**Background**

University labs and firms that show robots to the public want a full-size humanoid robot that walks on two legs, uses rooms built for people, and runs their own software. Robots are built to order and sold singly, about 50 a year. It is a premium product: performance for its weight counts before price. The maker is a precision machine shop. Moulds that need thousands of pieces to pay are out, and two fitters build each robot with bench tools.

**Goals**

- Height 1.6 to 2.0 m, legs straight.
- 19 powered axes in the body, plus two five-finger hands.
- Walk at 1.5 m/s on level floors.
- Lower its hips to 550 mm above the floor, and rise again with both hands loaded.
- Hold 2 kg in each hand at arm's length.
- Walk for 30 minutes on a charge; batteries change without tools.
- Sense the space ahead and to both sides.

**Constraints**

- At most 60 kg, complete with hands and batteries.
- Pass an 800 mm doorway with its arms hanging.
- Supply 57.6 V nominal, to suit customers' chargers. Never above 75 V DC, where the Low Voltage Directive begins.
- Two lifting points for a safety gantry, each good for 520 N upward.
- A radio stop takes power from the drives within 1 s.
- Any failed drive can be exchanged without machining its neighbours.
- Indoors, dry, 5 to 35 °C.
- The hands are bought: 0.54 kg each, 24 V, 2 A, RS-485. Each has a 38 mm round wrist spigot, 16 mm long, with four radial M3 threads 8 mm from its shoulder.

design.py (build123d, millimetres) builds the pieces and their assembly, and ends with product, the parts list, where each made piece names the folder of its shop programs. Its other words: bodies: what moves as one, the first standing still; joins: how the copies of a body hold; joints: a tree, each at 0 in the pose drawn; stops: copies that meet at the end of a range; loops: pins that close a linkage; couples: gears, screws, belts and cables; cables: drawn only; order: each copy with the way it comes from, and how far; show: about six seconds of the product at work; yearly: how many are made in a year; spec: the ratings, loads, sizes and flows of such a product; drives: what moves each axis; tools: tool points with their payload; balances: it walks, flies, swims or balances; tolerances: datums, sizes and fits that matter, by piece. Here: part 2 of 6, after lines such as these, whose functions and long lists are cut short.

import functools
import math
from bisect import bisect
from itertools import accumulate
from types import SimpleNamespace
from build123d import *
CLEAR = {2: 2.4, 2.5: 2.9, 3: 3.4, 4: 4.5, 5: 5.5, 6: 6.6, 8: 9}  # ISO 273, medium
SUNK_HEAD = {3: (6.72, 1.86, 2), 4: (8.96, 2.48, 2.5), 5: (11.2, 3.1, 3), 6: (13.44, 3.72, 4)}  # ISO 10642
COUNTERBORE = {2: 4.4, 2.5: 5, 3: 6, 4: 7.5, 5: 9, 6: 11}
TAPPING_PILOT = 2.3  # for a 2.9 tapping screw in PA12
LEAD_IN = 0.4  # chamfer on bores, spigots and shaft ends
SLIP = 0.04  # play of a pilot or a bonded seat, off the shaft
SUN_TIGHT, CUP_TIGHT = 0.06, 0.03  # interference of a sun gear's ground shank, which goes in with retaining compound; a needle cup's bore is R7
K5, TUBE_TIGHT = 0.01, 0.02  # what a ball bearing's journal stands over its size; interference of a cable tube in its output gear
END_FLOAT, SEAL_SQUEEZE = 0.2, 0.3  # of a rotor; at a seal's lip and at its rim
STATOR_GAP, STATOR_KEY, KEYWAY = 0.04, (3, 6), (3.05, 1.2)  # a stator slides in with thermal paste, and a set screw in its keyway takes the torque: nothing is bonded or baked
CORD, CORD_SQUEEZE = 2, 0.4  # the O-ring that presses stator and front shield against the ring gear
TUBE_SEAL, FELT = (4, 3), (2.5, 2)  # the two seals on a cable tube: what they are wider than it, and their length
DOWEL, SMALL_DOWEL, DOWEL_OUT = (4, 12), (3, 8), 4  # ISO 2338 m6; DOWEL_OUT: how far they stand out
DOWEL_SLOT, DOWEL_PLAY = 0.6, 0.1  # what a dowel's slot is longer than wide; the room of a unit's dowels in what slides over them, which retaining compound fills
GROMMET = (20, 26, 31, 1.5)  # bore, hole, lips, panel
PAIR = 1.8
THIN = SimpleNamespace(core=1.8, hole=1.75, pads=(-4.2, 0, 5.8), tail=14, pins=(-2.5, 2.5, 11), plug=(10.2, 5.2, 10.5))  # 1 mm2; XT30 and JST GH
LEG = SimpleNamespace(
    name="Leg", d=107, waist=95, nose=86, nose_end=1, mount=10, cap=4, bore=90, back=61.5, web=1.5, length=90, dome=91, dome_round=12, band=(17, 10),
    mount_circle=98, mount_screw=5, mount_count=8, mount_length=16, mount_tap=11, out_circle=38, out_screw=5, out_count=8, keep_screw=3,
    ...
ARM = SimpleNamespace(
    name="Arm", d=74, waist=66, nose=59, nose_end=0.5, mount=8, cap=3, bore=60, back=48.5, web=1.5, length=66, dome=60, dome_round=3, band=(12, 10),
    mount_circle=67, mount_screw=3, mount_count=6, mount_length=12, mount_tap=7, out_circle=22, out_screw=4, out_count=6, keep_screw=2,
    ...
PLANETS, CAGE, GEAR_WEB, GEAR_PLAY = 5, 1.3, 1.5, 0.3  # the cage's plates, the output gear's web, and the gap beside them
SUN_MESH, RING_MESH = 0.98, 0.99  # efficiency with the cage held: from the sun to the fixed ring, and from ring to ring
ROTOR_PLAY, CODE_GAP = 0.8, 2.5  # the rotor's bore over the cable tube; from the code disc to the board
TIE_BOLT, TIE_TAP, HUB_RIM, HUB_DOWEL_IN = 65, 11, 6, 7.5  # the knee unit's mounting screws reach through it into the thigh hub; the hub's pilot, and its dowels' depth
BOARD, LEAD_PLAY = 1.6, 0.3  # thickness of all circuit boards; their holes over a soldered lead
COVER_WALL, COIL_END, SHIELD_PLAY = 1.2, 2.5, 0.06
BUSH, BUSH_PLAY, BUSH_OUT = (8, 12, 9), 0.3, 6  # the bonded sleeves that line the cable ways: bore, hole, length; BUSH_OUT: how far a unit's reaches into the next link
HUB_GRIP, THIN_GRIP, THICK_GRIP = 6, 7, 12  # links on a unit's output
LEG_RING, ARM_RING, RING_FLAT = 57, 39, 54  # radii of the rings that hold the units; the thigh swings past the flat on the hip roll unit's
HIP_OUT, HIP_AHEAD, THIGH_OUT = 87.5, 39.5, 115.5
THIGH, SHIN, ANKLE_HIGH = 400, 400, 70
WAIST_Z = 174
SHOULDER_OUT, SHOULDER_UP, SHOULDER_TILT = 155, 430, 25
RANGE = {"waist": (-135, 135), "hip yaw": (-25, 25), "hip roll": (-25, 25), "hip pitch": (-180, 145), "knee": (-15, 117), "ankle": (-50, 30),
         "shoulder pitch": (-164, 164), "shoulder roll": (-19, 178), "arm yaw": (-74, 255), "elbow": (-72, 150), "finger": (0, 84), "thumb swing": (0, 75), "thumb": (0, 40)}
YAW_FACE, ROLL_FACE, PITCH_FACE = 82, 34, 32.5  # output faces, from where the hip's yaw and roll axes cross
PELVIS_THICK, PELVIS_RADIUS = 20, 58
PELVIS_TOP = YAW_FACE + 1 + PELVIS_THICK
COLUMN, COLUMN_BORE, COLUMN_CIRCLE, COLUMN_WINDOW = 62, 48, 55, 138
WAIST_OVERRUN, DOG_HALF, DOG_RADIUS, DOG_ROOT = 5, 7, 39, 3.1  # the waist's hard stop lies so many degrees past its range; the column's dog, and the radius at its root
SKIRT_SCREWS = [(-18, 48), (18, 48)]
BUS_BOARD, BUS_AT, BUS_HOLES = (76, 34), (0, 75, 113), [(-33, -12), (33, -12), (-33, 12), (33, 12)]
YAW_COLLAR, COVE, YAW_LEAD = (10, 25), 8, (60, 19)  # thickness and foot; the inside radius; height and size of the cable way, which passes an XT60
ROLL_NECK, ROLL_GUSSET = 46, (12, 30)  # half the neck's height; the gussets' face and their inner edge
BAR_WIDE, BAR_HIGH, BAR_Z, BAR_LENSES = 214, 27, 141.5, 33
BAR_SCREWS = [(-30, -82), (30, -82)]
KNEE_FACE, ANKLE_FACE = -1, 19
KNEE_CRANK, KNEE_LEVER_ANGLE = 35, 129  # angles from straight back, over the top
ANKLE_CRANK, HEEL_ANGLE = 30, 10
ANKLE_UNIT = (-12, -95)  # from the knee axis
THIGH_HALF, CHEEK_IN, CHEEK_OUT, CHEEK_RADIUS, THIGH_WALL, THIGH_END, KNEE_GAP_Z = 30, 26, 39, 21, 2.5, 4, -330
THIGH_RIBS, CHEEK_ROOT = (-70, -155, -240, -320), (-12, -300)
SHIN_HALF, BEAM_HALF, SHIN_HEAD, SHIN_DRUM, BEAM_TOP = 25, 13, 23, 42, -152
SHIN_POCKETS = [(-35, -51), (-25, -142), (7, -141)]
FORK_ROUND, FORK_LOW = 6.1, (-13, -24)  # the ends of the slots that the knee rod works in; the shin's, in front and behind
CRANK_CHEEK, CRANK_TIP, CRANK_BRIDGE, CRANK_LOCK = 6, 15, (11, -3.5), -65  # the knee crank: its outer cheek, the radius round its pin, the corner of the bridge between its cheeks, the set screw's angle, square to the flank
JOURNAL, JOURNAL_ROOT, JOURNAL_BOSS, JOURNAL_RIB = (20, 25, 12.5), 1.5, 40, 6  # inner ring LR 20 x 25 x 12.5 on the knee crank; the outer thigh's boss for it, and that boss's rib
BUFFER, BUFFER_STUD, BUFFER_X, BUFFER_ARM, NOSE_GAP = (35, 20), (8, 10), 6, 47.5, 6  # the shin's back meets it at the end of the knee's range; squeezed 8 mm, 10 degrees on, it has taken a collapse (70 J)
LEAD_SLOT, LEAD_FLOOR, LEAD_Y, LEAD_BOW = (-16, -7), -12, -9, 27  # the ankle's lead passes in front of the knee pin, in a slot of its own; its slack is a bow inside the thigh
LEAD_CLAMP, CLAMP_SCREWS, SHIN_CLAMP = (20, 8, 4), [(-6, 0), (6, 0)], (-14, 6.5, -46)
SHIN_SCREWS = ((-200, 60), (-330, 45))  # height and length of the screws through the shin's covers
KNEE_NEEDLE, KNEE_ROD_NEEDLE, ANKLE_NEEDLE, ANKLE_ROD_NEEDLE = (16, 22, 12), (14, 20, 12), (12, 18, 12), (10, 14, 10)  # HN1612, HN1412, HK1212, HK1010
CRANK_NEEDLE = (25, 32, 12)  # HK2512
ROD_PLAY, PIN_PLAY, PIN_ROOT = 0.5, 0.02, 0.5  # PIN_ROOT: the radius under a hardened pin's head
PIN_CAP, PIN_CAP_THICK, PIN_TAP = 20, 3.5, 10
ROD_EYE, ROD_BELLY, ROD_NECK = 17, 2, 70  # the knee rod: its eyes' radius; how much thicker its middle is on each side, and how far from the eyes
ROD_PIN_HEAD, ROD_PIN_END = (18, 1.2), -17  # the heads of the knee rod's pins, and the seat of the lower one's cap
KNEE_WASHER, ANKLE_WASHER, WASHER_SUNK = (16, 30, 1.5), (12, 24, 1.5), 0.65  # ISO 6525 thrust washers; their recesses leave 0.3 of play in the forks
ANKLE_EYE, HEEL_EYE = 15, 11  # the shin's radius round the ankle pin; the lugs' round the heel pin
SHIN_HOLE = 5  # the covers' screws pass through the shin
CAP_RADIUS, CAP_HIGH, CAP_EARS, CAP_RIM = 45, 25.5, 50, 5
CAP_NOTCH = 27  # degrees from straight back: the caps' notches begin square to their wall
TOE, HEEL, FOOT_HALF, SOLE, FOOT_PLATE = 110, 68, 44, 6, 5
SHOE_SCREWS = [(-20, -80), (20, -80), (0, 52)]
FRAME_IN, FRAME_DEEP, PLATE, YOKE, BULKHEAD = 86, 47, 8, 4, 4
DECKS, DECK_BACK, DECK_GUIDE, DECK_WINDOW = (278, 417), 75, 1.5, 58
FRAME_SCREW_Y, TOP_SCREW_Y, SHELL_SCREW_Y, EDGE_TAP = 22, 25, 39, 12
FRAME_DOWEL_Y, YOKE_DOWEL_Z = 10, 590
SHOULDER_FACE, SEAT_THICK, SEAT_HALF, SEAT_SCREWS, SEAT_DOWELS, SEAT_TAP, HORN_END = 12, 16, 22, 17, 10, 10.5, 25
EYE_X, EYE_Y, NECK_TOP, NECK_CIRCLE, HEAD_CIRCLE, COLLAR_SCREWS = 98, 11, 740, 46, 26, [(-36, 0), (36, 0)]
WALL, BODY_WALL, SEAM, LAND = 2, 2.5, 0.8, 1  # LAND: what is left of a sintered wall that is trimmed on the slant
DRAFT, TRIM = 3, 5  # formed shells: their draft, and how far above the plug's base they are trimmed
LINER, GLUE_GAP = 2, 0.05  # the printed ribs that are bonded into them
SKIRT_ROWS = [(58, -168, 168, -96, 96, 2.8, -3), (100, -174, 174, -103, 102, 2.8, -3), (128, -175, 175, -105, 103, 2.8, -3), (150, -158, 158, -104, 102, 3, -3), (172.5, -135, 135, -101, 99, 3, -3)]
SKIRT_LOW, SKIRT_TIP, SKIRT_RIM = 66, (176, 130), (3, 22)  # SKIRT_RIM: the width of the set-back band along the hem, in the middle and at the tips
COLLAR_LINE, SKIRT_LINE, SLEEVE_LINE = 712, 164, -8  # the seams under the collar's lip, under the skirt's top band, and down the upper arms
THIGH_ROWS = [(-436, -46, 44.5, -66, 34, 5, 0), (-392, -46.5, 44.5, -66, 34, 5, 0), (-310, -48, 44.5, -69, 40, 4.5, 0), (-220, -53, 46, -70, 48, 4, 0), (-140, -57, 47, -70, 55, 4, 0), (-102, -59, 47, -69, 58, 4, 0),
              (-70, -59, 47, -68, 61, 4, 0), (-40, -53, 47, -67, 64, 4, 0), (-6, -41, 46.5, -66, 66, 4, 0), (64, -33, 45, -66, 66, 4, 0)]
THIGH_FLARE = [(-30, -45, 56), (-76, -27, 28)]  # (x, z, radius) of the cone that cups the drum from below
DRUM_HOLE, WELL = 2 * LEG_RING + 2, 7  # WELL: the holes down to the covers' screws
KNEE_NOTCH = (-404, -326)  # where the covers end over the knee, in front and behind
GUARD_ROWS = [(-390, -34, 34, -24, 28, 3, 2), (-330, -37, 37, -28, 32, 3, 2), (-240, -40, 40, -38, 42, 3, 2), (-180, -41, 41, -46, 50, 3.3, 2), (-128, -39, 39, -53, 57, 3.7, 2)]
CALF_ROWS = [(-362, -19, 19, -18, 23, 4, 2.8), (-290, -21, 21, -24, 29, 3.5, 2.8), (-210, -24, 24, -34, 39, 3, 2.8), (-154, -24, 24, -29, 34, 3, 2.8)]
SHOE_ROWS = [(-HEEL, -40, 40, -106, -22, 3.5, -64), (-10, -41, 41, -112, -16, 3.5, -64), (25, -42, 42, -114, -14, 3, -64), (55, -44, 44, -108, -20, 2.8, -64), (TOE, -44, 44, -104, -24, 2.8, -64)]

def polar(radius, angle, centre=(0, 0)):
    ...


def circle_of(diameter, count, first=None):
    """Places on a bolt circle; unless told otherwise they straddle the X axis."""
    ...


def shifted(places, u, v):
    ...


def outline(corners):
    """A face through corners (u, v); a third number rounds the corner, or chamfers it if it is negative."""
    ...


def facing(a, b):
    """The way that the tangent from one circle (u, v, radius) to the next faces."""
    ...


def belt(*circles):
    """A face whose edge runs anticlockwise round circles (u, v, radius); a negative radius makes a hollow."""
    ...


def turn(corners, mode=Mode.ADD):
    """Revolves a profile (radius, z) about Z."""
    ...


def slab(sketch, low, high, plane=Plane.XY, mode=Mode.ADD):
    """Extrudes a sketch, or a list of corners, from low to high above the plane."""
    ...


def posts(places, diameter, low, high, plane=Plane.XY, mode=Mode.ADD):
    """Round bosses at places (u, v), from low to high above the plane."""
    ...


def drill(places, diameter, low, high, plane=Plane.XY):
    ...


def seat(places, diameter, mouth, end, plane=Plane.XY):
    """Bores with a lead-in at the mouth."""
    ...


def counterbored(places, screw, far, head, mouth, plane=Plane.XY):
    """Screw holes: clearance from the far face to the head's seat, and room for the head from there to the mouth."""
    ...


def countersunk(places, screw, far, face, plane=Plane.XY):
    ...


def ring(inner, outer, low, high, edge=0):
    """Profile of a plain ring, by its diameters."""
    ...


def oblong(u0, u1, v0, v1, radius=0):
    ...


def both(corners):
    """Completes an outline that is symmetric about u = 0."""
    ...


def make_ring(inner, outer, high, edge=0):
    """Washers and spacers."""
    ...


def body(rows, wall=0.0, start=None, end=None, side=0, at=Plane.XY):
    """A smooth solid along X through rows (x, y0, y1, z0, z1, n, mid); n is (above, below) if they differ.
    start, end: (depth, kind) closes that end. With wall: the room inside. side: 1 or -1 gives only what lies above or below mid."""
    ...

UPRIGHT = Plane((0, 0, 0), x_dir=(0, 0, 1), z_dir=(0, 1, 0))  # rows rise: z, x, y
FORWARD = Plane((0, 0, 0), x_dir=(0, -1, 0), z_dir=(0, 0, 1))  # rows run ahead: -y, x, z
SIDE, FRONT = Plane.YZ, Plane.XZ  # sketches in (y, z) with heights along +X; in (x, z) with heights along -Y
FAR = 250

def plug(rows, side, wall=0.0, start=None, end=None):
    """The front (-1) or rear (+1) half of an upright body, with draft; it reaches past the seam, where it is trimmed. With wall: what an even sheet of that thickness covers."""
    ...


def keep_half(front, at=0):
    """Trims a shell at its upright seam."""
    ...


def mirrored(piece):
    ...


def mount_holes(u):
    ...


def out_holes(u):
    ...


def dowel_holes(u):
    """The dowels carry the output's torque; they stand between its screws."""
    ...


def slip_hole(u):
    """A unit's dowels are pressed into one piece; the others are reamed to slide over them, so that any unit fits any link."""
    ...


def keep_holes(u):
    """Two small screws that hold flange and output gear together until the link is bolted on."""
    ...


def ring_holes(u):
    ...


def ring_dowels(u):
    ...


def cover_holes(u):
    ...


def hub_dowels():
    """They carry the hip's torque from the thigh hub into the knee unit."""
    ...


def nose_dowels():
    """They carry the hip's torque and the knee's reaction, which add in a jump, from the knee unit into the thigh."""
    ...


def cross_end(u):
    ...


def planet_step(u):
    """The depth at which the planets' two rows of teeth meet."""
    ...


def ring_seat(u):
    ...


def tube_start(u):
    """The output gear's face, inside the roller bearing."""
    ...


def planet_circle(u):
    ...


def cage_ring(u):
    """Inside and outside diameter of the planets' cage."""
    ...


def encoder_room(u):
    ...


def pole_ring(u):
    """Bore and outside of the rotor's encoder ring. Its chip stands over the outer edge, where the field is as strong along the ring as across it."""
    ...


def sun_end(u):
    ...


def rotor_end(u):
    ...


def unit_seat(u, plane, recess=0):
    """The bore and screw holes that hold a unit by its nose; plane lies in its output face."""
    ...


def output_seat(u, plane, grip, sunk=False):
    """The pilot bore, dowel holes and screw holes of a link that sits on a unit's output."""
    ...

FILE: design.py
# ================================================================ drive units: bought pieces
def make_roller_ring(u, outer):
    """One ring of the crossed roller bearing; the rollers are drawn as a ridge on the inner one."""
    d, big, wide = u.cross
    p, h, c = (d + big) / 4, 0.26 * wide, wide / 2
    with BuildPart() as part:
        if outer:
            turn([(p + 0.25, 0), (big / 2, 0, -0.5), (big / 2, wide, -0.5), (p + 0.25, wide), (p + 0.25, c + h), (p + 0.25 + h, c), (p + 0.25, c - h)])
        else:
            turn([(d / 2, 0, -0.5), (p - 0.25, 0), (p - 0.25, c - h), (p, c - h), (p + h, c), (p, c + h), (p - 0.25, c + h), (p - 0.25, wide), (d / 2, wide, -0.5)])
    return part.part


def make_ball_ring(sizes, outer):
    """One ring of a sealed ball bearing; the balls are drawn as a ridge on the inner one."""
    d, big, wide = sizes
    p, h, c = (d + big) / 4, (big - d) / 10, wide / 2
    with BuildPart() as part:
        if outer:
            turn([(p + 0.05, 0), (big / 2, 0, -0.3), (big / 2, wide, -0.3), (p + 0.05, wide), (p + 0.05, c + h), (p + 0.05 + h, c), (p + 0.05, c - h)])
        else:
            turn([(d / 2, 0, -0.3), (p, 0), (p, c - h), (p + h, c), (p, c + h), (p, wide), (d / 2, wide, -0.3)])
    return part.part


def make_lip_seal(u):
    rim, lip = u.seal / 2 + SEAL_SQUEEZE, u.flange / 2 - SEAL_SQUEEZE
    with BuildPart() as part:
        turn([(rim, -u.nose_end), (rim, 0.2 - u.cross_at), (rim - 2, 0.2 - u.cross_at), (lip, -u.nose_end - 1), (lip, -u.nose_end)])
    return part.part


def make_grommet():
    """z = 0 is the outside of the cover."""
    bore, groove, lip, panel = GROMMET[0] / 2, GROMMET[1] / 2, GROMMET[2] / 2, GROMMET[3]
    with BuildPart() as part:
        turn([(bore, panel, 1), (lip, panel, 1), (lip, 0), (groove, 0), (groove, -panel), (lip, -panel), (lip, -2 * panel, 1), (bore, -2 * panel, 1)])
    return part.part


def make_tube_seal(u):
    """Its lip faces the gears."""
    rim, lip, rear = (u.tube[1] + TUBE_SEAL[0] + SEAL_SQUEEZE) / 2, (u.tube[1] - SLIP - SEAL_SQUEEZE) / 2, -rotor_end(u)
    front = rear + TUBE_SEAL[1]
    with BuildPart() as part:
        turn([(rim, rear), (rim, front, -0.3), (rim - 1, front), (rim - 1, rear + 1), (lip + 0.5, front - 0.3), (lip, front - 0.6), (lip + 0.5, rear)])
    return part.part


def make_felt_ring(u):
    """Between the driver board and the cable tube's end: it keeps the cable way's dust from the code disc."""
    return make_ring(u.tube[1] - SLIP - 0.2, u.tube[1] + FELT[0], FELT[1])


def make_stator_ring(u):
    with BuildPart() as part:
        Torus((u.bore - CORD) / 2, CORD / 2)
    return part.part


def make_thermal_pad(u):
    """Under the driver's transistors, as squeezed: their heat goes through the rear shield into the housing. Its ring is the gasket of the encoders' room."""
    with BuildPart() as part:
        slab(oblong(*u.pad), -u.board_at, -u.back - u.web)
        drill([(0, 0)], encoder_room(u) + 1, -u.board_at, -u.back)
        turn(ring(encoder_room(u) + 5, encoder_room(u) + 12, -u.board_at, -u.back - u.web))
    return part.part


def make_stator(u):
    front, rear, r0, r1 = -u.stack_at, -u.stack_at - u.stack, u.air_gap / 2 + 1, u.bore / 2 - 3.5
    with BuildPart() as part:
        turn(ring(u.air_gap, u.bore - STATOR_GAP, rear, front))
        slab(oblong(-KEYWAY[0] / 2, KEYWAY[0] / 2, u.bore / 2 - KEYWAY[1], u.bore), rear, front, mode=Mode.SUBTRACT)
        with BuildSketch(Plane.XY.offset(rear - COIL_END)):  # one coil on each tooth
            with PolarLocations((r0 + r1) / 2, u.slots, 90):
                Rectangle(r1 - r0, 2 * math.pi * r0 / u.slots - 2)
        extrude(amount=u.stack + 2 * COIL_END)
    return part.part


def make_magnet_ring(u):
    with BuildPart() as part:
        turn(ring(u.magnet_bore, u.air_gap - 1, -u.stack_at - u.stack, -u.stack_at))
    return part.part


# The reducer is a compound planetary set. The sun drives stepped planets round the fixed ring gear; their smaller steps turn the output gear,
# which has as many teeth fewer. All gears are drawn to their pitch circles
def reduction(u, fewer):
    """Its ratio and its efficiency."""
    sun, planet, fixed = u.teeth
    first, second = fixed / sun, fixed * (planet - fewer) / (planet * (fixed - fewer))
    ratio = (1 + first) / (1 - second)
    return ratio, (1 + SUN_MESH * first) / (1 - RING_MESH * second) / ratio


def make_ring_gear(u):
    """The housing's bore centres it; the dowels take its torque on the ground flanks of radial slots."""
    with BuildPart() as part:
        turn(ring(u.module * u.teeth[2], u.bore - SLIP, -u.gear_end, -ring_seat(u), 0.3))
        drill(ring_holes(u), CLEAR[u.ring_screw], -u.gear_end, -ring_seat(u))
        with BuildSketch(Plane.XY.offset(-u.gear_end)):
            with PolarLocations(u.ring_circle / 2, len(ring_dowels(u))):
                SlotCenterToCenter(DOWEL_SLOT, u.ring_dowel[0] + DOWEL_PLAY)
        extrude(amount=u.gear_end - ring_seat(u), mode=Mode.SUBTRACT)
        for x, y in ring_holes(u):
            slab(belt(*[(k * x, k * y, COUNTERBORE[u.ring_screw] / 2) for k in (1, 2)]), -u.gear_end, -ring_heads(u), mode=Mode.SUBTRACT)
    return part.part


def ring_heads(u):
    return u.gear_end - u.ring_screw - 0.2


def make_output_gear(u, fewer):
    """A cup with inside teeth; its hub sits in the roller bearing and takes the link's screws."""
    hub, web, end, bore = -cross_end(u), -cross_end(u) - GEAR_WEB, 0.1 - planet_step(u), (u.tube[1] - SLIP - TUBE_TIGHT) / 2
    pitch = u.module * (u.teeth[2] - fewer) / 2
    with BuildPart() as part:
        turn([(bore, -tube_start(u)), (u.cross[0] / 2, -tube_start(u), -LEAD_IN), (u.cross[0] / 2, hub), (u.flange / 2, hub), (u.flange / 2, hub - GEAR_PLAY), (u.gear / 2, hub - GEAR_PLAY, -0.3),
              (u.gear / 2, end), (pitch, end), (pitch, web), (bore, web, -LEAD_IN)])
        drill(out_holes(u), u.out_screw, 0, web)
        drill(keep_holes(u), u.keep_screw, 0, web)
        drill(dowel_holes(u), u.dowel, 0, u.dowel_out - u.dowel_long)
        if u is LEG:
            turn(ring(u.tube[1] + 4, u.out_circle - u.dowel - 4, web, -tube_start(u) - 2), Mode.SUBTRACT)
    return part.part


def make_planet_carrier(u, fewer):
    """The cage and its stepped planets, on hollow pins. It floats and carries no torque; it is drawn turning with the output"""
    planets, middle = circle_of(planet_circle(u), PLANETS, 0), -planet_step(u)
    with BuildPart() as part:
        for s, teeth in ((1, u.teeth[1] - fewer), (-1, u.teeth[1])):
            posts(planets, u.module * teeth - GEAR_PLAY, middle, middle + s * u.tooth)
            turn(ring(*cage_ring(u), *sorted((middle + s * u.tooth, middle + s * (u.tooth + CAGE)))))
        drill(planets, 8 * u.module, 0, -u.back)
    return part.part


def make_sun_gear(u):
    bore, pitch, shank, rear = (u.tube[1] + ROTOR_PLAY) / 2, u.module * u.teeth[0] / 2, (u.sun + SUN_TIGHT) / 2, -planet_step(u) - u.tooth
    with BuildPart() as part:
        turn([(bore, -planet_step(u)), (pitch, -planet_step(u), -0.3), (pitch, rear), (shank, rear), (shank, -sun_end(u), -0.3), (bore, -sun_end(u))])
    return part.part


def make_encoder_ring(u, rotor):
    """The output's is an optical code disc. The rotor's is the only magnet: it reaches round the disc, up to its chip."""
    bore, hub, end = (u.ball[0] + SLIP) / 2, -rotor_end(u), 1.5 - u.board_at
    inner, outer = (d / 2 for d in pole_ring(u))
    with BuildPart() as part:
        if rotor:
            turn([(bore, hub), (bore, hub + 1.7), (outer, hub + 1.7), (outer, end), (inner, end), (inner, hub)])
        else:
            turn(ring(u.tube[1], u.code, CODE_GAP - u.board_at, CODE_GAP + 1.2 - u.board_at))
    return part.part


# ================================================================ pelvis and hips
def down_at(x, z, port=1):
    return Plane((x, 0, z), x_dir=(0, port, 0), z_dir=(0, 0, -1))


WAIST_PLANE = down_at(0, WAIST_Z, -1)
HIP_ROLL_PLANE = Plane((0, ROLL_FACE, 0), x_dir=(0, 0, 1), z_dir=(0, -1, 0))
HIP_PITCH_PLANE = Plane((PITCH_FACE, -HIP_AHEAD, 0), x_dir=(0, 1, 0), z_dir=(1, 0, 0))
COLUMN_FOOT = YAW_FACE + LEG.mount
COLUMN_SCREWS, COLUMN_DOWELS = circle_of(COLUMN_CIRCLE, 8), circle_of(COLUMN_CIRCLE, 2, 90)


def make_pelvis_plate():
    low = YAW_FACE + 1
    with BuildPart() as part:
        slab(belt((-HIP_OUT, 0, PELVIS_RADIUS), (HIP_OUT, 0, PELVIS_RADIUS)), low, PELVIS_TOP)
        for s in (1, -1):
            unit_seat(LEG, down_at(s * HIP_OUT, YAW_FACE), PELVIS_THICK)
            drill([(x, s * y) for x, y in SKIRT_SCREWS], CLEAR[3], low, PELVIS_TOP)
            slab(oblong(-12, 12, s * 44.5 - 9.5, s * 44.5 + 9.5, 6), low + 3, PELVIS_TOP, mode=Mode.SUBTRACT)
        seat([(0, 0)], COLUMN, PELVIS_TOP, COLUMN_FOOT)
        drill([(0, 0)], COLUMN_BORE, low, COLUMN_FOOT)
        drill(COLUMN_SCREWS, CLEAR[4], low, COLUMN_FOOT)
        drill(COLUMN_DOWELS, DOWEL[0], low, COLUMN_FOOT)
    return part.part


def make_pelvis_column():
    """The dog at its top stops the waist both ways, so that the trunk can't be wound up."""
    r, bore, roof = (COLUMN - SLIP) / 2, COLUMN_BORE / 2, WAIST_Z - THIN_GRIP
    with BuildSketch() as dog:
        add(outline(oblong(-DOG_HALF, DOG_HALF, -FAR, 0)))
        Circle(DOG_RADIUS, mode=Mode.INTERSECT)
        Circle(bore + 4)
        fillet(dog.vertices().sort_by_distance((0, -bore))[:2], DOG_ROOT)
    with BuildPart() as part:
        turn([(bore, COLUMN_FOOT, -LEAD_IN), (r, COLUMN_FOOT, -LEAD_IN), (r, COLUMN_FOOT + 18), (bore + 4, COLUMN_FOOT + 24), (bore + 4, WAIST_Z), (0, WAIST_Z), (0, roof), (bore, roof)])
        slab(dog.sketch, roof, WAIST_Z)
        output_seat(LEG, WAIST_PLANE, THIN_GRIP)
        drill(COLUMN_SCREWS, 4, COLUMN_FOOT, COLUMN_FOOT + 14)
        drill(COLUMN_DOWELS, DOWEL[0], COLUMN_FOOT, COLUMN_FOOT + 8)
        drill([(0, COLUMN_WINDOW)], 16, -r, r, FRONT)  # the trunk leaves toward the bus board, the camera's lead toward the front
    return part.part


def make_hip_yaw_bracket(cove=True):
    """Its neck bears the pitch drive's torque: a collar round the roll unit doubles its thickness. Without cove, a square step stands in the inside corner."""
    front, back, under, half = ROLL_FACE + 1, ROLL_FACE + LEG.mount, YAW_FACE - THICK_GRIP, LEG.flange / 2 + 1
    with BuildSketch() as plate:
        Circle(LEG_RING)
        Rectangle(2 * RING_FLAT, FAR, mode=Mode.INTERSECT)
        add(outline(both([(RING_FLAT, 0), (RING_FLAT, LEG.nose / 2, 30), (half, YAW_FACE)])))
    with BuildSketch() as collar:
        add(plate.sketch)
        add(outline(oblong(-FAR, FAR, YAW_COLLAR[1], FAR)), mode=Mode.INTERSECT)
        Circle(LEG.d / 2 + 0.5, mode=Mode.SUBTRACT)
    with BuildPart() as part:
        slab(plate.sketch, -back, -front, FRONT)
        slab(collar.sketch, -back - YAW_COLLAR[0], -back, FRONT)
        slab([(-half, back), (-half, -half, half), (half, -half, half), (half, back)], under, YAW_FACE)
        slab(oblong(front - COVE, front, under - COVE, under), -half, half, SIDE)
        if cove:
            drill([(front - COVE, under - COVE)], 2 * COVE, -half, half, SIDE)
        unit_seat(LEG, HIP_ROLL_PLANE)
        output_seat(LEG, down_at(0, YAW_FACE), THICK_GRIP)
        drill([(0, YAW_LEAD[0])], YAW_LEAD[1], -FAR, COVE - front, FRONT)  # cable way; the lead lies still in it
    return part.part


def make_hip_roll_bracket():
    """Two gussets fill its corner, above and below the roll output's screws."""
    front, half, face, out = ROLL_FACE - THICK_GRIP, LEG.flange / 2 + 1, PITCH_FACE - LEG.mount, PITCH_FACE - 1
    with BuildSketch() as plate:
        add(belt((-HIP_AHEAD, 0, LEG_RING), (0, 0, ROLL_NECK)))
        add(outline(oblong(0, FAR, -ROLL_NECK, ROLL_NECK)))
        add(outline(oblong(ROLL_FACE, FAR, -FAR, FAR)), mode=Mode.SUBTRACT)
    with BuildSketch() as gussets:
        add(plate.sketch)
        add(outline(oblong(20 - HIP_AHEAD, FAR, -FAR, FAR)), mode=Mode.INTERSECT)
        add(outline(oblong(-FAR, front, -ROLL_GUSSET[1], ROLL_GUSSET[1], COVE + 0.2)), mode=Mode.SUBTRACT)
        with Locations((-HIP_AHEAD, 0)):
            Circle(LEG.d / 2 + 0.5, mode=Mode.SUBTRACT)
    with BuildPart() as part:
        slab(plate.sketch, face, out, SIDE)
        slab(gussets.sketch, ROLL_GUSSET[0], face, SIDE)
        slab(belt((0, 0, half), *[(ROLL_GUSSET[0], s * (ROLL_NECK - 6), 6) for s in (-1, 1)]), -ROLL_FACE, -front, FRONT)
        unit_seat(LEG, HIP_PITCH_PLANE)
        output_seat(LEG, HIP_ROLL_PLANE, THICK_GRIP)
    return part.part


def under_hem(middle=0, tips=0):
    """What lies below the skirt's hem, or below a line so far above it."""
    x, z = SKIRT_TIP[0], SKIRT_TIP[1] + tips
    with BuildSketch() as hem:
        with BuildLine():
            ThreePointArc((-x, z), (0, SKIRT_LOW + middle), (x, z))
            Polyline((x, z), (FAR, z), (FAR, 0), (-FAR, 0), (-FAR, z), (-x, z))
        make_face()
    return hem.sketch


def scored(skin, under):
    """What a seam or a set-back band takes from a shell: all within that outline, seen from the front, that lies outside the body under it."""
    with BuildPart() as cut:
        slab(skin, -FAR, FAR, FRONT)
        add(under, mode=Mode.SUBTRACT)
    return cut.part


def level_seam(z, under):
    return scored(oblong(-FAR, FAR, z - SEAM, z + SEAM), under)


@functools.cache
def skirt():
    under = body(SKIRT_ROWS, SEAM, at=UPRIGHT)
    rim, seam = scored(under_hem(*SKIRT_RIM), under), level_seam(SKIRT_LINE, under)
    with BuildPart() as room:
        add(body(SKIRT_ROWS, BODY_WALL, at=UPRIGHT))
        for s in (1, -1):  # the shelves that lie on the pelvis plate
            slab(both([(26, s * 40), (40, s * 58), (40, s * FAR)]), PELVIS_TOP, PELVIS_TOP + 4, mode=Mode.SUBTRACT)
    with BuildPart() as part:
        add(body(SKIRT_ROWS, at=UPRIGHT))
        add(room.part, mode=Mode.SUBTRACT)
        add(rim, mode=Mode.SUBTRACT)
        add(seam, mode=Mode.SUBTRACT)
        slab(under_hem(), -FAR, FAR, FRONT, Mode.SUBTRACT)
        places = [(x, s * y) for x, y in SKIRT_SCREWS for s in (1, -1)]
        posts(places, 9, PELVIS_TOP, PELVIS_TOP + 6)
        drill(places, 4, PELVIS_TOP, PELVIS_TOP + 6)
    return part.part


def bar_outline(play=0):
    return belt(*[(s * (BAR_WIDE - BAR_HIGH) / 2, BAR_Z, BAR_HIGH / 2 + play) for s in (-1, 1)])


def make_front_skirt():
    under = BAR_Z - BAR_HIGH / 2
    with BuildPart() as part:
        add(skirt())
        keep_half(front=True)
        slab(bar_outline(0.5), 70, FAR, FRONT, Mode.SUBTRACT)
        posts(BAR_SCREWS, 11, PELVIS_TOP + 2, under)
        drill(BAR_SCREWS, CLEAR[3], under - 4, under)
        drill(BAR_SCREWS, WELL, PELVIS_TOP, under - 4)
    return part.part


def make_rear_skirt():
    holes = [(BUS_AT[0] + x, BUS_AT[1] + y) for x, y in BUS_HOLES]
    with BuildPart() as part:
        add(skirt())
        keep_half(front=False)
        posts(holes, 7, PELVIS_TOP + 2, BUS_AT[2])
        drill(holes, TAPPING_PILOT, PELVIS_TOP, BUS_AT[2])
    return part.part


def make_stereo_camera():
    with BuildPart() as part:
        slab(bar_outline(), 72, 110, FRONT)
        posts([(0, 420 - 106)], 2 * 420, 0, FAR, mode=Mode.INTERSECT)  # its face follows the skirt
        drill([(-BAR_LENSES, BAR_Z), (BAR_LENSES, BAR_Z)], 13, 102, 110, FRONT)
        drill(BAR_SCREWS, 3, 0, BAR_Z - 5)
    return part.part


def make_camera_lens():
    with BuildPart() as part:
        turn([(0, 0), (6.45, 0), (6.45, 2.5, 1.5), (0, 2.5)])
    return part.part


def plain_board(size, holes):
    with BuildPart() as part:
        slab(oblong(-size[0] / 2, size[0] / 2, -size[1] / 2, size[1] / 2), 0, BOARD)
        drill(holes, 3.2, 0, BOARD)
    return part.part


def make_bus_board():
    return plain_board(BUS_BOARD, BUS_HOLES)


# ================================================================ thigh and knee
KNEE_PLANE = SIDE.offset(KNEE_FACE)
THIGH_JOINT = KNEE_FACE - 1  # where the two halves meet
HUB_DEPTH = THIGH_OUT - PITCH_FACE + KNEE_FACE  # of the hip's output face, behind the knee unit's
KNEE_ROD_X = KNEE_FACE + THIN_GRIP + ROD_PLAY
KNEE_LEVER = polar(KNEE_CRANK, KNEE_LEVER_ANGLE)


def thigh_back(z):
    return round(LEG_RING + (LEG_RING - CHEEK_RADIUS) * z / THIGH, 1)


THIGH_BOSSES = [(y, z) for z in THIGH_RIBS for y in (5 - LEG_RING, thigh_back(z) - 5)]
CASE_BOSSES = (0, 40, 80)  # round the crank case, where the crank doesn't come
THIGH_DOWELS = [polar(LEG_RING - 5, CASE_BOSSES[0]), THIGH_BOSSES[4]]
THIGH_SCREWS = THIGH_BOSSES[:4] + THIGH_BOSSES[5:] + [polar(LEG_RING - 5, angle) for angle in CASE_BOSSES[1:]]
THIGH_COVER_SCREWS = {s: [(y, z) for y in (-26, 17) for z in heights] for s, heights in ((1, THIGH_RIBS[0:3:2]), (-1, THIGH_RIBS[1:3]))}  # outboard, inboard
RIB_FACE, CASE_FLOOR, LEAD_X = THIGH_HALF - 8, THIGH_HALF - THIGH_WALL, sum(LEAD_SLOT) / 2
THIGH_CLAMP = (-RIB_FACE, LEAD_Y, THIGH_RIBS[2])
BRIDGE_SCREWS = [(x, y) for x, y in out_holes(LEG) if x < CRANK_BRIDGE[0] and y < CRANK_BRIDGE[1]]
WEB_SCREWS = [place for place in out_holes(LEG) if place not in BRIDGE_SCREWS]
CRANK_TOP = THIN_GRIP + KNEE_ROD_NEEDLE[2] + 2 * ROD_PLAY + CRANK_CHEEK
CRANK_PIN = CRANK_TOP - 0.2
CRANK_LOCK_PLANE = Plane((KNEE_CRANK, 0, CRANK_TOP - CRANK_CHEEK / 2), x_dir=(0, 0, 1), z_dir=(*polar(1, CRANK_LOCK), 0))
STOP_ANGLE = RANGE["knee"][1] + facing((*ANKLE_UNIT, SHIN_DRUM), (0, 0, SHIN_HEAD))


def on_stop(along, off):
    """(y, z) in the thigh of a place along the back of the fully bent shin, and off it."""
    return polar(SHIN_HEAD + off, STOP_ANGLE, polar(along, STOP_ANGLE - 90, (0, -THIGH)))


BUFFER_PLANE = Plane((BUFFER_X, *on_stop(BUFFER_ARM, BUFFER[1])), x_dir=(1, 0, 0), z_dir=(0, *polar(-1, STOP_ANGLE)))

def make_thigh_hub():
    """Sits on the hip's pitch output, and closes the knee unit from behind. Eight tie bolts clamp thigh, unit and hub together with 60 kN."""
    rim, floor, r = -LEG.back - LEG.web, HUB_GRIP - HUB_DEPTH, LEG.d / 2
    bore, mouth = r + SLIP, rim + HUB_RIM  # over the anodised drum of the knee housing
    with BuildPart() as part:
        turn([(0, -HUB_DEPTH), (LEG.flange / 2, -HUB_DEPTH), (r - 6, 1.5 - HUB_DEPTH), (r, rim - TIE_TAP - 1), (r, rim - 3), (r + 2, rim - 3, -1), (r + 2, mouth, -0.5), (bore, mouth, -2 * LEAD_IN),
              (bore, rim), (LEG.bore / 2 - 1, rim), (LEG.bore / 2 - 1, floor), (0, floor)])
        output_seat(LEG, Plane.XY.offset(-HUB_DEPTH), HUB_GRIP, sunk=True)
        drill(cover_holes(LEG), COUNTERBORE[LEG.cover_screw], rim, rim - 3.5)  # room for the heads of the shield's screws
        drill(mount_holes(LEG), LEG.mount_screw, rim, rim - TIE_TAP)
        drill(hub_dowels(), slip_hole(LEG), rim, rim - HUB_DOWEL_IN - 1.5)
    return part.part


def journal_boss():
    """Its rib runs the way that the rod pulls, so that the needles stay square."""
    with BuildSketch() as boss:
        Circle(JOURNAL_BOSS / 2)
        add(belt((0, LEG_RING - 13, JOURNAL_RIB / 2), (0, THIGH_RIBS[0], JOURNAL_RIB / 2)))
        fillet([v for v in boss.vertices() if abs(v.X) < JOURNAL_RIB and abs(v.Y) < JOURNAL_BOSS], COVE + 0.2)
    return boss.sketch


@functools.cache
def thigh_half(s):
    """One half of the hollow thigh: s is +1 outboard, -1 inboard. The lug at its fork's root seats the knee's buffer; the lug's nose is the shin's hard stop, at -19 and 127 degrees."""
    cut = lambda sketch, a, b: slab(sketch, min(a, b), max(a, b), SIDE, Mode.SUBTRACT)
    floor, front, cheek = s * CASE_FLOOR, THIGH_WALL - LEG_RING, (0, -THIGH, CHEEK_RADIUS)
    near, last = BUFFER_ARM - BUFFER[0] / 2, THIGH_RIBS[-1] + 15
    lug, tip, nose = (on_stop(along, BUFFER[1]) for along in (near, near + BUFFER[0], SHIN_HEAD))
    below = [on_stop(FAR, BUFFER[1]), (FAR, -2 * THIGH), (-FAR, -2 * THIGH), (-FAR, KNEE_GAP_Z)]
    with BuildSketch() as case:
        add(belt((0, 0, LEG_RING - THIGH_WALL), (front + 8, THIGH_RIBS[0] + 13, 8), (thigh_back(THIGH_RIBS[0] + 13) - THIGH_WALL - 8, THIGH_RIBS[0] + 13, 8)))
        bosses = [polar(LEG_RING - 5, angle) for angle in CASE_BOSSES]
        with Locations(*bosses):
            Circle(5, mode=Mode.SUBTRACT)
        offset(amount=-6)
        offset(amount=6)
    with BuildSketch() as flank:
        add(belt((0, 0, LEG_RING), (20 - LEG_RING, KNEE_GAP_Z, 20), cheek))
        add(outline([lug, tip, (thigh_back(last), last, 30), (thigh_back(last + 20), last + 20)]))
        fillet(flank.vertices().sort_by_distance(tip)[1], 6)
    with BuildPart() as part:
        slab(flank.sketch, *sorted((THIGH_JOINT, s * THIGH_HALF)), SIDE)
        slab(belt((*CHEEK_ROOT, 18), cheek), *sorted((s * THIGH_HALF, s * CHEEK_OUT)), SIDE)
        cut(belt((*CHEEK_ROOT, 12), (CHEEK_ROOT[0] / 3, 34 - THIGH, 12)), s * THIGH_HALF, s * CHEEK_OUT)
        cut([*below, (lug[0], KNEE_GAP_Z, 6), lug], THIGH_JOINT, s * RIB_FACE)  # the fork for the shin
        cut([*below, (nose[0], KNEE_GAP_Z, 6), nose, on_stop(SHIN_HEAD, NOSE_GAP), on_stop(near + 1, NOSE_GAP), (*on_stop(near + 1, BUFFER[1]), 6)], s * RIB_FACE, s * CHEEK_IN)
        for top, low in zip(THIGH_RIBS, THIGH_RIBS[1:]):
            cut([(front, top - 5, 6), (front, low + 5, 6), (thigh_back(low + 5) - THIGH_WALL, low + 5, 6), (thigh_back(top - 5) - THIGH_WALL, top - 5, 6)], THIGH_JOINT, floor)
        top, low = (-20, KNEE_GAP_Z - 15) if s > 0 else (THIGH_RIBS[0] - 15, KNEE_GAP_Z + THIGH_END)
        cut([(10 - LEG_RING, top), (10 - LEG_RING, low, 6), (lug[0], low, 6), (lug[0], last), (thigh_back(last) - 10, last), (thigh_back(top) - 10, top)], THIGH_JOINT, s * RIB_FACE)  # way for rod and cable
        if s > 0:
            lip = CASE_FLOOR + CRANK_NEEDLE[2]
            cut(case.sketch, THIGH_JOINT, floor)
            slab(journal_boss(), THIGH_HALF, lip + 1, SIDE)  # the crank's second bearing
            seat([(0, 0)], CRANK_NEEDLE[1] - CUP_TIGHT, floor, lip, SIDE)
            drill([(0, 0)], CRANK_NEEDLE[0] + 2, lip, lip + 1, SIDE)
            drill([(0, 0)], BUFFER_STUD[0], 0, -BUFFER_STUD[1] - 4, BUFFER_PLANE)
            counterbored(THIGH_SCREWS, 4, THIGH_JOINT, THIGH_HALF - 5, THIGH_HALF, SIDE)
            (y0, z0), (y1, z1) = THIGH_DOWELS
            with BuildSketch(SIDE.offset(THIGH_JOINT)):  # the lower dowel's slot points at the upper one
                with Locations((y1, z1)):
                    SlotCenterToCenter(DOWEL_SLOT, DOWEL[0], math.degrees(math.atan2(z1 - z0, y1 - y0)))
            extrude(amount=DOWEL[1] / 2, mode=Mode.SUBTRACT)
        else:
            cut(oblong(-FAR, FAR, -LEG_RING - 2, FAR), KNEE_FACE - LEG.mount, -THIGH_HALF)  # the knee unit's body lies here
            unit_seat(LEG, KNEE_PLANE)
            drill(nose_dowels(), slip_hole(LEG), -LEG.mount, 0, KNEE_PLANE)
            drill(THIGH_SCREWS, 4, THIGH_JOINT, THIGH_JOINT - 11, SIDE)
            drill(shifted(CLAMP_SCREWS, *THIGH_CLAMP[1:]), 3, -RIB_FACE, -THIGH_HALF, SIDE)
            drill([(LEAD_X, LEAD_Y)], BUSH[1], KNEE_GAP_Z, low)
        drill(THIGH_DOWELS[:1] if s > 0 else THIGH_DOWELS, DOWEL[0], THIGH_JOINT, THIGH_JOINT + s * (LEG.mount - 1), SIDE)
        drill(THIGH_COVER_SCREWS[s], 3, s * THIGH_HALF, s * RIB_FACE, SIDE)
        seat([(0, -THIGH)], KNEE_NEEDLE[1] - CUP_TIGHT, s * CHEEK_IN, s * (CHEEK_IN + KNEE_NEEDLE[2]), SIDE)  # the cup is pressed from inside, against a lip
        drill([(0, -THIGH)], KNEE_NEEDLE[0] + 2, s * CHEEK_IN, s * CHEEK_OUT, SIDE)
    return part.part


def make_left_inner_thigh():
    return thigh_half(-1)


def make_left_outer_thigh():
    return thigh_half(1)


def make_right_inner_thigh():
    return mirrored(thigh_half(-1))


def make_right_outer_thigh():
    return mirrored(thigh_half(1))


def make_left_knee_crank(root=True, fork=True):
    """A fork between two bearings: the unit's, and one in the outer thigh. Rod and lead swing in its open half.
    Without root, a square step stands round the journal; without fork, it is solid, as it is drilled."""
    high, r, end = CRANK_TOP - CRANK_CHEEK, (JOURNAL[0] + CUP_TIGHT) / 2, CRANK_TOP + JOURNAL_ROOT + JOURNAL[2]
    foot = [(r, CRANK_TOP, JOURNAL_ROOT)] if root else [(r + JOURNAL_ROOT, CRANK_TOP + JOURNAL_ROOT), (r, CRANK_TOP + JOURNAL_ROOT)]
    with BuildPart() as part:
        slab(belt((0, 0, LEG.flange / 2), (KNEE_CRANK, 0, CRANK_TIP)), 0, CRANK_TOP)
        turn([(0, CRANK_TOP), (r + JOURNAL_ROOT, CRANK_TOP), *foot, (r, end, -LEAD_IN), (0, end)])
        for edge, plane in zip(CRANK_BRIDGE, (FRONT, SIDE)) if fork else ():
            slab(oblong(edge, FAR, THIN_GRIP, high, FORK_ROUND), -FAR, FAR, plane, Mode.SUBTRACT)
        seat([(0, 0)], LEG.pilot, 0, LEG.pilot_high + 1)
        drill([(0, 0)], LEG.bush + 1, 0, (THIN_GRIP + high) / 2)
        drill(dowel_holes(LEG), slip_hole(LEG), 0, THIN_GRIP + FORK_ROUND - 1)
        countersunk(BRIDGE_SCREWS, LEG.out_screw, 0, CRANK_TOP)
        countersunk(WEB_SCREWS, LEG.out_screw, 0, THIN_GRIP)
        drill(WEB_SCREWS, SUNK_HEAD[LEG.out_screw][0] + 1, THIN_GRIP, CRANK_TOP)
        seat([(KNEE_CRANK, 0)], KNEE_ROD_NEEDLE[0], CRANK_TOP, 0)
        drill([(0, 0)], 3, 0, FAR, CRANK_LOCK_PLANE)
    return part.part


def make_right_knee_crank(root=True, fork=True):
    return mirrored(make_left_knee_crank(root, fork))


def make_knee_buffer():
    (d, high), (stud, long) = BUFFER, BUFFER_STUD
    with BuildPart() as part:
        turn([(0, -long), (stud / 2, -long, -0.8), (stud / 2, 0), (d / 2, 0), (d / 2, high, 1), (0, high)])
    return part.part


def make_lead_clamp():
    long, wide, high = LEAD_CLAMP
    half = THIN.core + PAIR / 2 + 0.1
    with BuildPart() as part:
        slab(oblong(-long / 2, long / 2, -wide / 2, wide / 2, 3), 0, high)
        slab(oblong(-half, half, -wide, wide), 0, THIN.core - 0.1, mode=Mode.SUBTRACT)
        drill(CLAMP_SCREWS, CLEAR[3], 0, high)
    return part.part


def make_knee_rod():
    """Its lower end is bowed forward, so that it passes the knee pin even with the buffer squeezed; its middle is broad against buckling."""
    _, bore, wide = KNEE_ROD_NEEDLE
    shape = belt((0, 0, ROD_EYE), (-51, -34, -40), (-51, 68 - THIGH, -40), (8, 27 - THIGH, 30), (0, -THIGH, ROD_EYE), (12.5, 33 - THIGH, -14), (-12, ROD_NECK - THIGH, 20), (-12, -ROD_NECK, 20), (14, -26, -10))
    with BuildPart() as part:
        slab(shape, -ROD_BELLY, wide + ROD_BELLY)
        for low in (-ROD_BELLY, wide):
            drill([(0, 0), (0, -THIGH)], 2 * ROD_NECK, low, low + ROD_BELLY)
        seat([(0, 0), (0, -THIGH)], bore - CUP_TIGHT, wide, 0)
    return part.part


def joint_pin(d, length, head, stock, high=2, capped=True):
    """A headed pin whose far end takes a cap and screw; stock is left for grinding."""
    r = (d - PIN_PLAY) / 2 + stock
    with BuildPart() as part:
        turn([(0, high), (head / 2, high, -high / 4), (head / 2, 0), (r, 0, PIN_ROOT), (r, -length, -LEAD_IN - stock), (0, -length)])
        if capped:
            drill([(0, 0)], 5, -length, PIN_TAP - length)
    return part.part


def make_knee_crank_pin(stock=0):
    """A set screw locks it, and the crank case's floor lies over its head."""
    return joint_pin(KNEE_ROD_NEEDLE[0], CRANK_PIN, ROD_PIN_HEAD[0], stock, ROD_PIN_HEAD[1], capped=False)


ROD_PIN = SHIN_HALF - WASHER_SUNK - ROD_PIN_END + 0.1  # its cap doesn't squeeze the fork
ANKLE_PIN = 2 * CHEEK_IN + 0.4  # the foot turns between its head and its cap


def make_knee_rod_pin(stock=0):
    return joint_pin(KNEE_ROD_NEEDLE[0], ROD_PIN, ROD_PIN_HEAD[0], stock, ROD_PIN_HEAD[1])


def make_knee_pin(stock=0):
    return joint_pin(KNEE_NEEDLE[0], 2 * CHEEK_OUT + 0.4, PIN_CAP + 1, stock)


def make_ankle_pin(stock=0):
    return joint_pin(ANKLE_NEEDLE[0], ANKLE_PIN, PIN_CAP - 3, stock)


def make_pin_cap():
    with BuildPart() as part:
        turn([(CLEAR[5] / 2, 0), (PIN_CAP / 2, 0), (PIN_CAP / 2, PIN_CAP_THICK, -1.5), (CLEAR[5] / 2, PIN_CAP_THICK, (CLEAR[5] - SUNK_HEAD[5][0]) / 2)])
    return part.part


@functools.cache
def thigh_loft(side, wall=0):
    return plug(THIGH_ROWS, side, wall, start=(36, "barrel"), end=(63, "barrel"))


@functools.cache
def thigh_plug(side, wall=0):
    """The flare stays close round the hip's axis, so that it swings clear of the roll unit."""
    with BuildPart() as flare:
        add(Solid.make_loft([Wire.make_circle(r - 1.3 * wall, Plane((x, -side * TRIM, z), x_dir=(0, -side, 0), z_dir=(1, 0, 0))) for x, z, r in THIGH_FLARE], ruled=True))
        slab(oblong(-FAR, FAR, -side * (TRIM + bool(wall)), side * FAR), -FAR, FAR, mode=Mode.INTERSECT)
    with BuildPart() as part:
        add(thigh_loft(side, wall))
        add(flare.part)
    return part.part


def cover_screws(face, side):
    return [(y, z) for y, z in THIGH_COVER_SCREWS[face] if y * side > 0]


def knee_notch(side):
    return outline(oblong(-CHEEK_IN - 2, CHEEK_IN + 2, -THIGH - 60, KNEE_NOTCH[side > 0], 9))


@functools.cache
def thigh_cover(side):
    with BuildPart() as part:
        add(thigh_plug(side))
        add(thigh_plug(side, WALL), mode=Mode.SUBTRACT)
        keep_half(side < 0)
        slab(knee_notch(side), -FAR, FAR, FRONT, Mode.SUBTRACT)
        drill([(0, 0)], DRUM_HOLE, -FAR, 0, SIDE)  # the knee unit's drum comes in here
        for face in (1, -1):
            drill(cover_screws(face, side), WELL, 0, face * FAR, SIDE)
    return part.part


@functools.cache
def thigh_liner(side):
    """Two hoops and two rails, bonded into a cover."""
    y = cover_screws(1, side)[0][0]
    with BuildSketch() as ladder:
        add(outline(oblong(y - 8, y + 8, THIGH_RIBS[2] - 8, THIGH_RIBS[0] + 8, 4)))
        for z in THIGH_RIBS[1:3]:
            add(outline(oblong(y, side * FAR, z - 7, z + 7)))
    with BuildPart() as room:
        add(thigh_loft(side, WALL + LINER))
        for face in (1, -1):
            posts(cover_screws(face, side), 11, face * THIGH_HALF, face * FAR, SIDE, Mode.SUBTRACT)
    with BuildPart() as part:
        add(thigh_loft(side, WALL + GLUE_GAP))
        slab(ladder.sketch, -FAR, FAR, SIDE, Mode.INTERSECT)
        slab(oblong(-FAR, 0, -FAR, FAR), THIGH_RIBS[1] + 9, 0, mode=Mode.SUBTRACT)
        add(room.part, mode=Mode.SUBTRACT)
        for face in (1, -1):
            drill(cover_screws(face, side), CLEAR[3], face * THIGH_HALF, face * (THIGH_HALF + 3), SIDE)
            drill(cover_screws(face, side), WELL, face * (THIGH_HALF + 3), face * FAR, SIDE)
    return part.part


def make_left_thigh_front_cover():
    return thigh_cover(-1)


def make_left_thigh_front_liner():
    return thigh_liner(-1)


def make_left_thigh_rear_cover():
    return thigh_cover(1)


def make_left_thigh_rear_liner():
    return thigh_liner(1)


def make_right_thigh_front_cover():
    return mirrored(thigh_cover(-1))


def make_right_thigh_front_liner():
    return mirrored(thigh_liner(-1))


def make_right_thigh_rear_cover():
    return mirrored(thigh_cover(1))


def make_right_thigh_rear_liner():
    return mirrored(thigh_liner(1))


# ================================================================ shin, ankle and foot
ANKLE_PLANE = Plane((ANKLE_FACE, *ANKLE_UNIT), x_dir=(0, 1, 0), z_dir=(1, 0, 0))
ANKLE_ROD_X = ANKLE_FACE + THIN_GRIP + ROD_PLAY
ANKLE_ROD = math.hypot(ANKLE_UNIT[0], SHIN + ANKLE_UNIT[1])
HEEL_PIN = polar(ANKLE_CRANK, HEEL_ANGLE)
ANKLE_PIN_END = THIN_GRIP + ANKLE_ROD_NEEDLE[2] + 2 * ROD_PLAY
HEEL_PIN_LONG, HEEL_LOCK_X = ANKLE_FACE + ANKLE_PIN_END + CHEEK_IN, (BEAM_HALF + 1 + CHEEK_IN) / 2
KNEE_LOCK_X, LEVER_EYE = -1, 16  # the set screws that keep the knee's two pins from turning; the radius round the rod's
FOOT_TOP = SOLE + FOOT_PLATE - ANKLE_HIGH


def shin_outline():
    drum = (*ANKLE_UNIT, SHIN_DRUM)
    return belt((*KNEE_LEVER, LEVER_EYE), drum, (-92, -185, -60), (0, -SHIN, ANKLE_EYE), (80, -170, -60), drum, (0, 0, SHIN_HEAD))


def make_left_shin():
    cut = lambda sketch, a, b: slab(sketch, min(a, b), max(a, b), SIDE, Mode.SUBTRACT)
    with BuildPart() as part:
        slab(shin_outline(), -SHIN_HALF, SHIN_HALF, SIDE)
        for s in (1, -1):  # the I-beam
            cut(oblong(-FAR, FAR, -2 * SHIN, BEAM_TOP), s * BEAM_HALF, s * SHIN_HALF)
            cut([(-29, -159, 6), (-27, -194, 6), (16, -194, 6), (17, -159, 6)], s * 1.5, s * BEAM_HALF)
            cut([(-26, -206, 6), (-17, -324, 6), (13, -324, 6), (16, -206, 6)], s * 1.5, s * BEAM_HALF)
            cut([(-16, -336, 6), (-13, -382, 6), (12, -382, 6), (13, -336, 6)], s * 1.5, s * BEAM_HALF)
            drill([(0, CAP_EARS), (0, -CAP_EARS)], 3, s * SHIN_HALF - ANKLE_FACE, s * (SHIN_HALF - 8) - ANKLE_FACE, ANKLE_PLANE)
        cut([(-36, -18, 7), (-41, -39, 7), (21, -39, 7), (19, -18, 7)], -SHIN_HALF, SHIN_HALF - 8)
        drill(SHIN_POCKETS, 15, -SHIN_HALF, SHIN_HALF - 8, SIDE)
        for low, ahead in zip(FORK_LOW, (FAR, -5)):  # fork for the knee rod
            slab(oblong(KNEE_ROD_X - ROD_PLAY, KNEE_ROD_X + KNEE_ROD_NEEDLE[2] + ROD_PLAY, low, FAR, FORK_ROUND), -FAR, ahead, FRONT, Mode.SUBTRACT)
        slab(oblong(*LEAD_SLOT, FORK_LOW[1], FAR, 4.1), -FAR, -LEAD_FLOOR, FRONT, Mode.SUBTRACT)
        x, y, z = SHIN_CLAMP
        cut(oblong(y - LEAD_CLAMP[0] / 2 - 0.5, y + LEAD_CLAMP[0] / 2 + 0.5, ANKLE_UNIT[1], FORK_LOW[1]), -SHIN_HALF, x)  # the lead stays sunk until it is under the drive's cap
        drill(shifted(CLAMP_SCREWS, y, z), 3, x, x + 9, SIDE)
        drill([(0, 0)], 2 * SHIN_DRUM - 6, -1, SHIN_HALF, ANKLE_PLANE)  # room for the ankle crank
        unit_seat(ARM, ANKLE_PLANE, 2 * SHIN_HALF)
        for s in (1, -1):
            for z, half, bore, washer in ((0, SHIN_HALF, KNEE_NEEDLE[0], KNEE_WASHER), (-SHIN, BEAM_HALF, ANKLE_NEEDLE[0], ANKLE_WASHER)):
                drill([(0, z)], washer[1] + 0.2, s * half, s * (half - WASHER_SUNK), SIDE)
                seat([(0, z)], bore, s * (half - WASHER_SUNK), 0, SIDE)
        drill([KNEE_LEVER], ROD_PIN_HEAD[0] + 1, SHIN_HALF, SHIN_HALF - WASHER_SUNK, SIDE)
        seat([KNEE_LEVER], KNEE_ROD_NEEDLE[0], SHIN_HALF - WASHER_SUNK, -SHIN_HALF, SIDE)
        drill([KNEE_LEVER], PIN_CAP + 1, -SHIN_HALF, ROD_PIN_END, SIDE)
        drill([(KNEE_LOCK_X, 0)], 5, -30, 0, FRONT)
        drill([(KNEE_LOCK_X, KNEE_LEVER[1])], 4, -KNEE_LEVER[0], LEVER_EYE + 1 - KNEE_LEVER[0], FRONT)
        drill([(0, -SHIN)], 4, -ANKLE_EYE - 1, 0, FRONT)  # the ankle pin's set screw
        drill([(0, z) for z, _ in SHIN_SCREWS], SHIN_HOLE, -40, 40, FRONT)
    return part.part


def make_right_shin():
    return mirrored(make_left_shin())


def shin_front(z):
    """How far ahead of the shin's axis the guard's insert lies."""
    return round(16 + (SHIN + z) * 0.08)


def shin_cover(rows, side):
    """A half shell with two bosses that sit on the shin's edge."""
    with BuildPart() as room:
        add(body(rows, WALL, side=side, at=UPRIGHT))
        posts([(0, z) for z, _ in SHIN_SCREWS], 11, -10 * side, -FAR * side, FRONT, Mode.SUBTRACT)
    with BuildPart() as part:
        add(body(rows, side=side, at=UPRIGHT))
        add(room.part, mode=Mode.SUBTRACT)
        slab(shin_outline(), -6, 6, SIDE, Mode.SUBTRACT)
    return part.part


def make_shin_guard():
    with BuildPart() as part:
        add(shin_cover(GUARD_ROWS, -1))
        drill([ANKLE_UNIT], 2 * CAP_RADIUS + 2, -FAR, FAR, SIDE)
        drill([(0, -CAP_EARS)], 13, -FAR, FAR, ANKLE_PLANE)
        drill([(0, -SHIN + 8)], 36, -FAR, FAR, FRONT)  # arch over the ankle
        slab(oblong(-CHEEK_IN - 1, CHEEK_IN + 1, -2 * SHIN, 17 - SHIN, 2), -FAR, FAR, FRONT, Mode.SUBTRACT)
        for z, _ in SHIN_SCREWS:
            drill([(0, z)], 4, 0, shin_front(z) + 5, FRONT)
    return part.part


def make_calf_cover():
    with BuildPart() as part:
        add(shin_cover(CALF_ROWS, 1))
        for z, length in SHIN_SCREWS:
            drill([(0, z)], CLEAR[3], -FAR, 0, FRONT)
            drill([(0, z)], WELL, -FAR, shin_front(z) + 4 - length, FRONT)
    return part.part


def make_ankle_drive_cap():
    ears = [(0, CAP_EARS), (0, -CAP_EARS)]
    with BuildPart() as part:
        turn([(CAP_RADIUS + 0.5, 0), (CAP_RADIUS + 0.5, CAP_RIM), (CAP_RADIUS - 0.2, CAP_RIM), (CAP_RADIUS - 1, CAP_HIGH, 14), (0, CAP_HIGH), (0, 0)])
        slab(belt(*[(u, v, 4.5) for u, v in ears]), 0, 2)
        turn([(CAP_RADIUS - WALL, 0), (CAP_RADIUS - 1 - WALL, CAP_HIGH - WALL, 14 - WALL), (0, CAP_HIGH - WALL), (0, 0)], Mode.SUBTRACT)
        drill(ears, CLEAR[3], 0, 2)
        for s in (1, -1):  # for the rod on one side of the shin, for the lead on the other
            slab([(15, s * 18), polar(CAP_RADIUS - 6, s * CAP_NOTCH), polar(CAP_EARS, s * CAP_NOTCH), (CAP_EARS, s * CAP_EARS), (15, s * CAP_EARS)], 0, 16, mode=Mode.SUBTRACT)
    return part.part


def make_ankle_crank(stock=0):
    """Web and pin are one piece; stock is left for grinding."""
    pin, at = ANKLE_ROD_NEEDLE[0] - PIN_PLAY, [(ANKLE_CRANK, 0)]
    with BuildPart() as part:
        slab(belt((0, 0, ARM.flange / 2), (ANKLE_CRANK, 0, 8)), 0, THIN_GRIP)
        posts(at, pin + 2 * stock, THIN_GRIP, ANKLE_PIN_END)
        if stock:  # the root's radius is ground from a collar
            posts(at, pin + 2 * PIN_ROOT, THIN_GRIP, THIN_GRIP + PIN_ROOT / 2)
        else:
            fillet(part.faces().filter_by(Axis.Z).sort_by(Axis.Z)[1].inner_wires()[0].edges(), PIN_ROOT)
        output_seat(ARM, Plane.XY, THIN_GRIP, sunk=True)
        drill(at, 5, ANKLE_PIN_END, ANKLE_PIN_END - PIN_TAP)
    return part.part


def make_ankle_rod():
    _, bore, wide = ANKLE_ROD_NEEDLE
    eye = bore / 2 + 3
    with BuildPart() as part:
        slab(belt((0, 0, eye), (-25, -20, -20), (-25, 20 - ANKLE_ROD, -20), (0, -ANKLE_ROD, eye), (25, 20 - ANKLE_ROD, -20), (25, -20, -20)), 0, wide)
        seat([(0, 0), (0, -ANKLE_ROD)], bore - CUP_TIGHT, wide, 0)
    return part.part


def make_ankle_rod_pin(stock=0):
    """It lies in both of the foot's lugs, without a step; a set screw in each locks it, and the head keeps the rod on."""
    return joint_pin(ANKLE_ROD_NEEDLE[0], HEEL_PIN_LONG, ANKLE_ROD_NEEDLE[0] + 6, stock)


def sole_outline(inset):
    return both([(FOOT_HALF - inset, inset - TOE, 40 - inset), (FOOT_HALF - 4 - inset, HEEL - inset, 35 - inset)])


def make_foot():
    """The ankle's needle cups sit in its two lugs, far apart, because the rod pulls beside them."""
    with BuildPart() as part:
        slab(sole_outline(5), SOLE - ANKLE_HIGH, FOOT_TOP)
        with BuildSketch() as lug:
            add(belt((*HEEL_PIN, HEEL_EYE), (0, 0, 13), (-70, FOOT_TOP + 20, -20), (-74, FOOT_TOP - 2, 2), (44, FOOT_TOP - 2, 2), (42, FOOT_TOP + 9, -9)))
            add(belt((-26, FOOT_TOP + 13, 9), (15, FOOT_TOP + 13, 9), (16, -23, 9), (-8, -23, 9)), mode=Mode.SUBTRACT)
        for s in (1, -1):
            slab(lug.sketch, *sorted((s * (BEAM_HALF + 1), s * CHEEK_IN)), SIDE)
            seat([(0, 0)], ANKLE_NEEDLE[1] - CUP_TIGHT, s * CHEEK_IN, 0, SIDE)
            seat([HEEL_PIN], ANKLE_ROD_NEEDLE[0], s * CHEEK_IN, 0, SIDE)
            drill([(s * HEEL_LOCK_X, HEEL_PIN[1])], 4, -HEEL_PIN[0], -HEEL_PIN[0] - HEEL_EYE - 1, FRONT)
        countersunk(SHOE_SCREWS, 3, FOOT_TOP, SOLE - ANKLE_HIGH)
    return part.part


def make_sole():
    with BuildPart() as part:
        slab(sole_outline(0), 0, SOLE)
    return part.part


def make_shoe():
    ends = dict(start=(34, "dome"), end=(40, "dome"), side=1, at=FORWARD)
    with BuildPart() as room:
        add(body(SHOE_ROWS, BODY_WALL, **ends))
        posts(SHOE_SCREWS, 9, FOOT_TOP, 0, mode=Mode.SUBTRACT)
    with BuildPart() as part:
        add(body(SHOE_ROWS, **ends))
        add(room.part, mode=Mode.SUBTRACT)
        slab(oblong(-CHEEK_IN - 1, CHEEK_IN + 1, -46, 41, 2), FOOT_TOP, 0, mode=Mode.SUBTRACT)  # the foot's lugs stand out of it
        drill(SHOE_SCREWS, 4, FOOT_TOP, FOOT_TOP + 6)
    return part.part


# ================================================================ torso frame
SHOULDER_AXIS = Plane((SHOULDER_OUT, 0, WAIST_Z + SHOULDER_UP), x_dir=(0, -1, 0), z_dir=(polar(1, SHOULDER_TILT)[0], 0, polar(1, SHOULDER_TILT)[1]))
SHOULDER_PLANE = SHOULDER_AXIS.offset(SHOULDER_FACE)
BASE_Z, BASE_TOP = WAIST_Z + (1 + LEG.mount) / 2, WAIST_Z + LEG.mount
EDGE_X = FRAME_IN + PLATE / 2  # the screws in the side plates' edges
SIDE_SCREWS = [(s * FRAME_SCREW_Y, z) for z in (BASE_Z, DECKS[0] - DECK_GUIDE / 2, DECKS[1] + DECK_GUIDE / 2) for s in (1, -1)] + [(s * SHELL_SCREW_Y, BASE_Z) for s in (1, -1)]
SIDE_DOWELS = [(s * FRAME_DOWEL_Y, z) for z in (BASE_Z, DECKS[0] - DECK_GUIDE / 2, DECKS[1] + DECK_GUIDE / 2) for s in (1, -1)]
TOP_SCREWS = [(x, y) for x in (-EDGE_X, EDGE_X) for y in (-TOP_SCREW_Y, TOP_SCREW_Y)]
TOP_DOWELS, NECK_DOWEL, HEAD_DOWELS = [(x, -FRAME_DOWEL_Y) for x in (EDGE_X, -EDGE_X)], [(0, NECK_CIRCLE / 2)], circle_of(HEAD_CIRCLE, 2, 0)
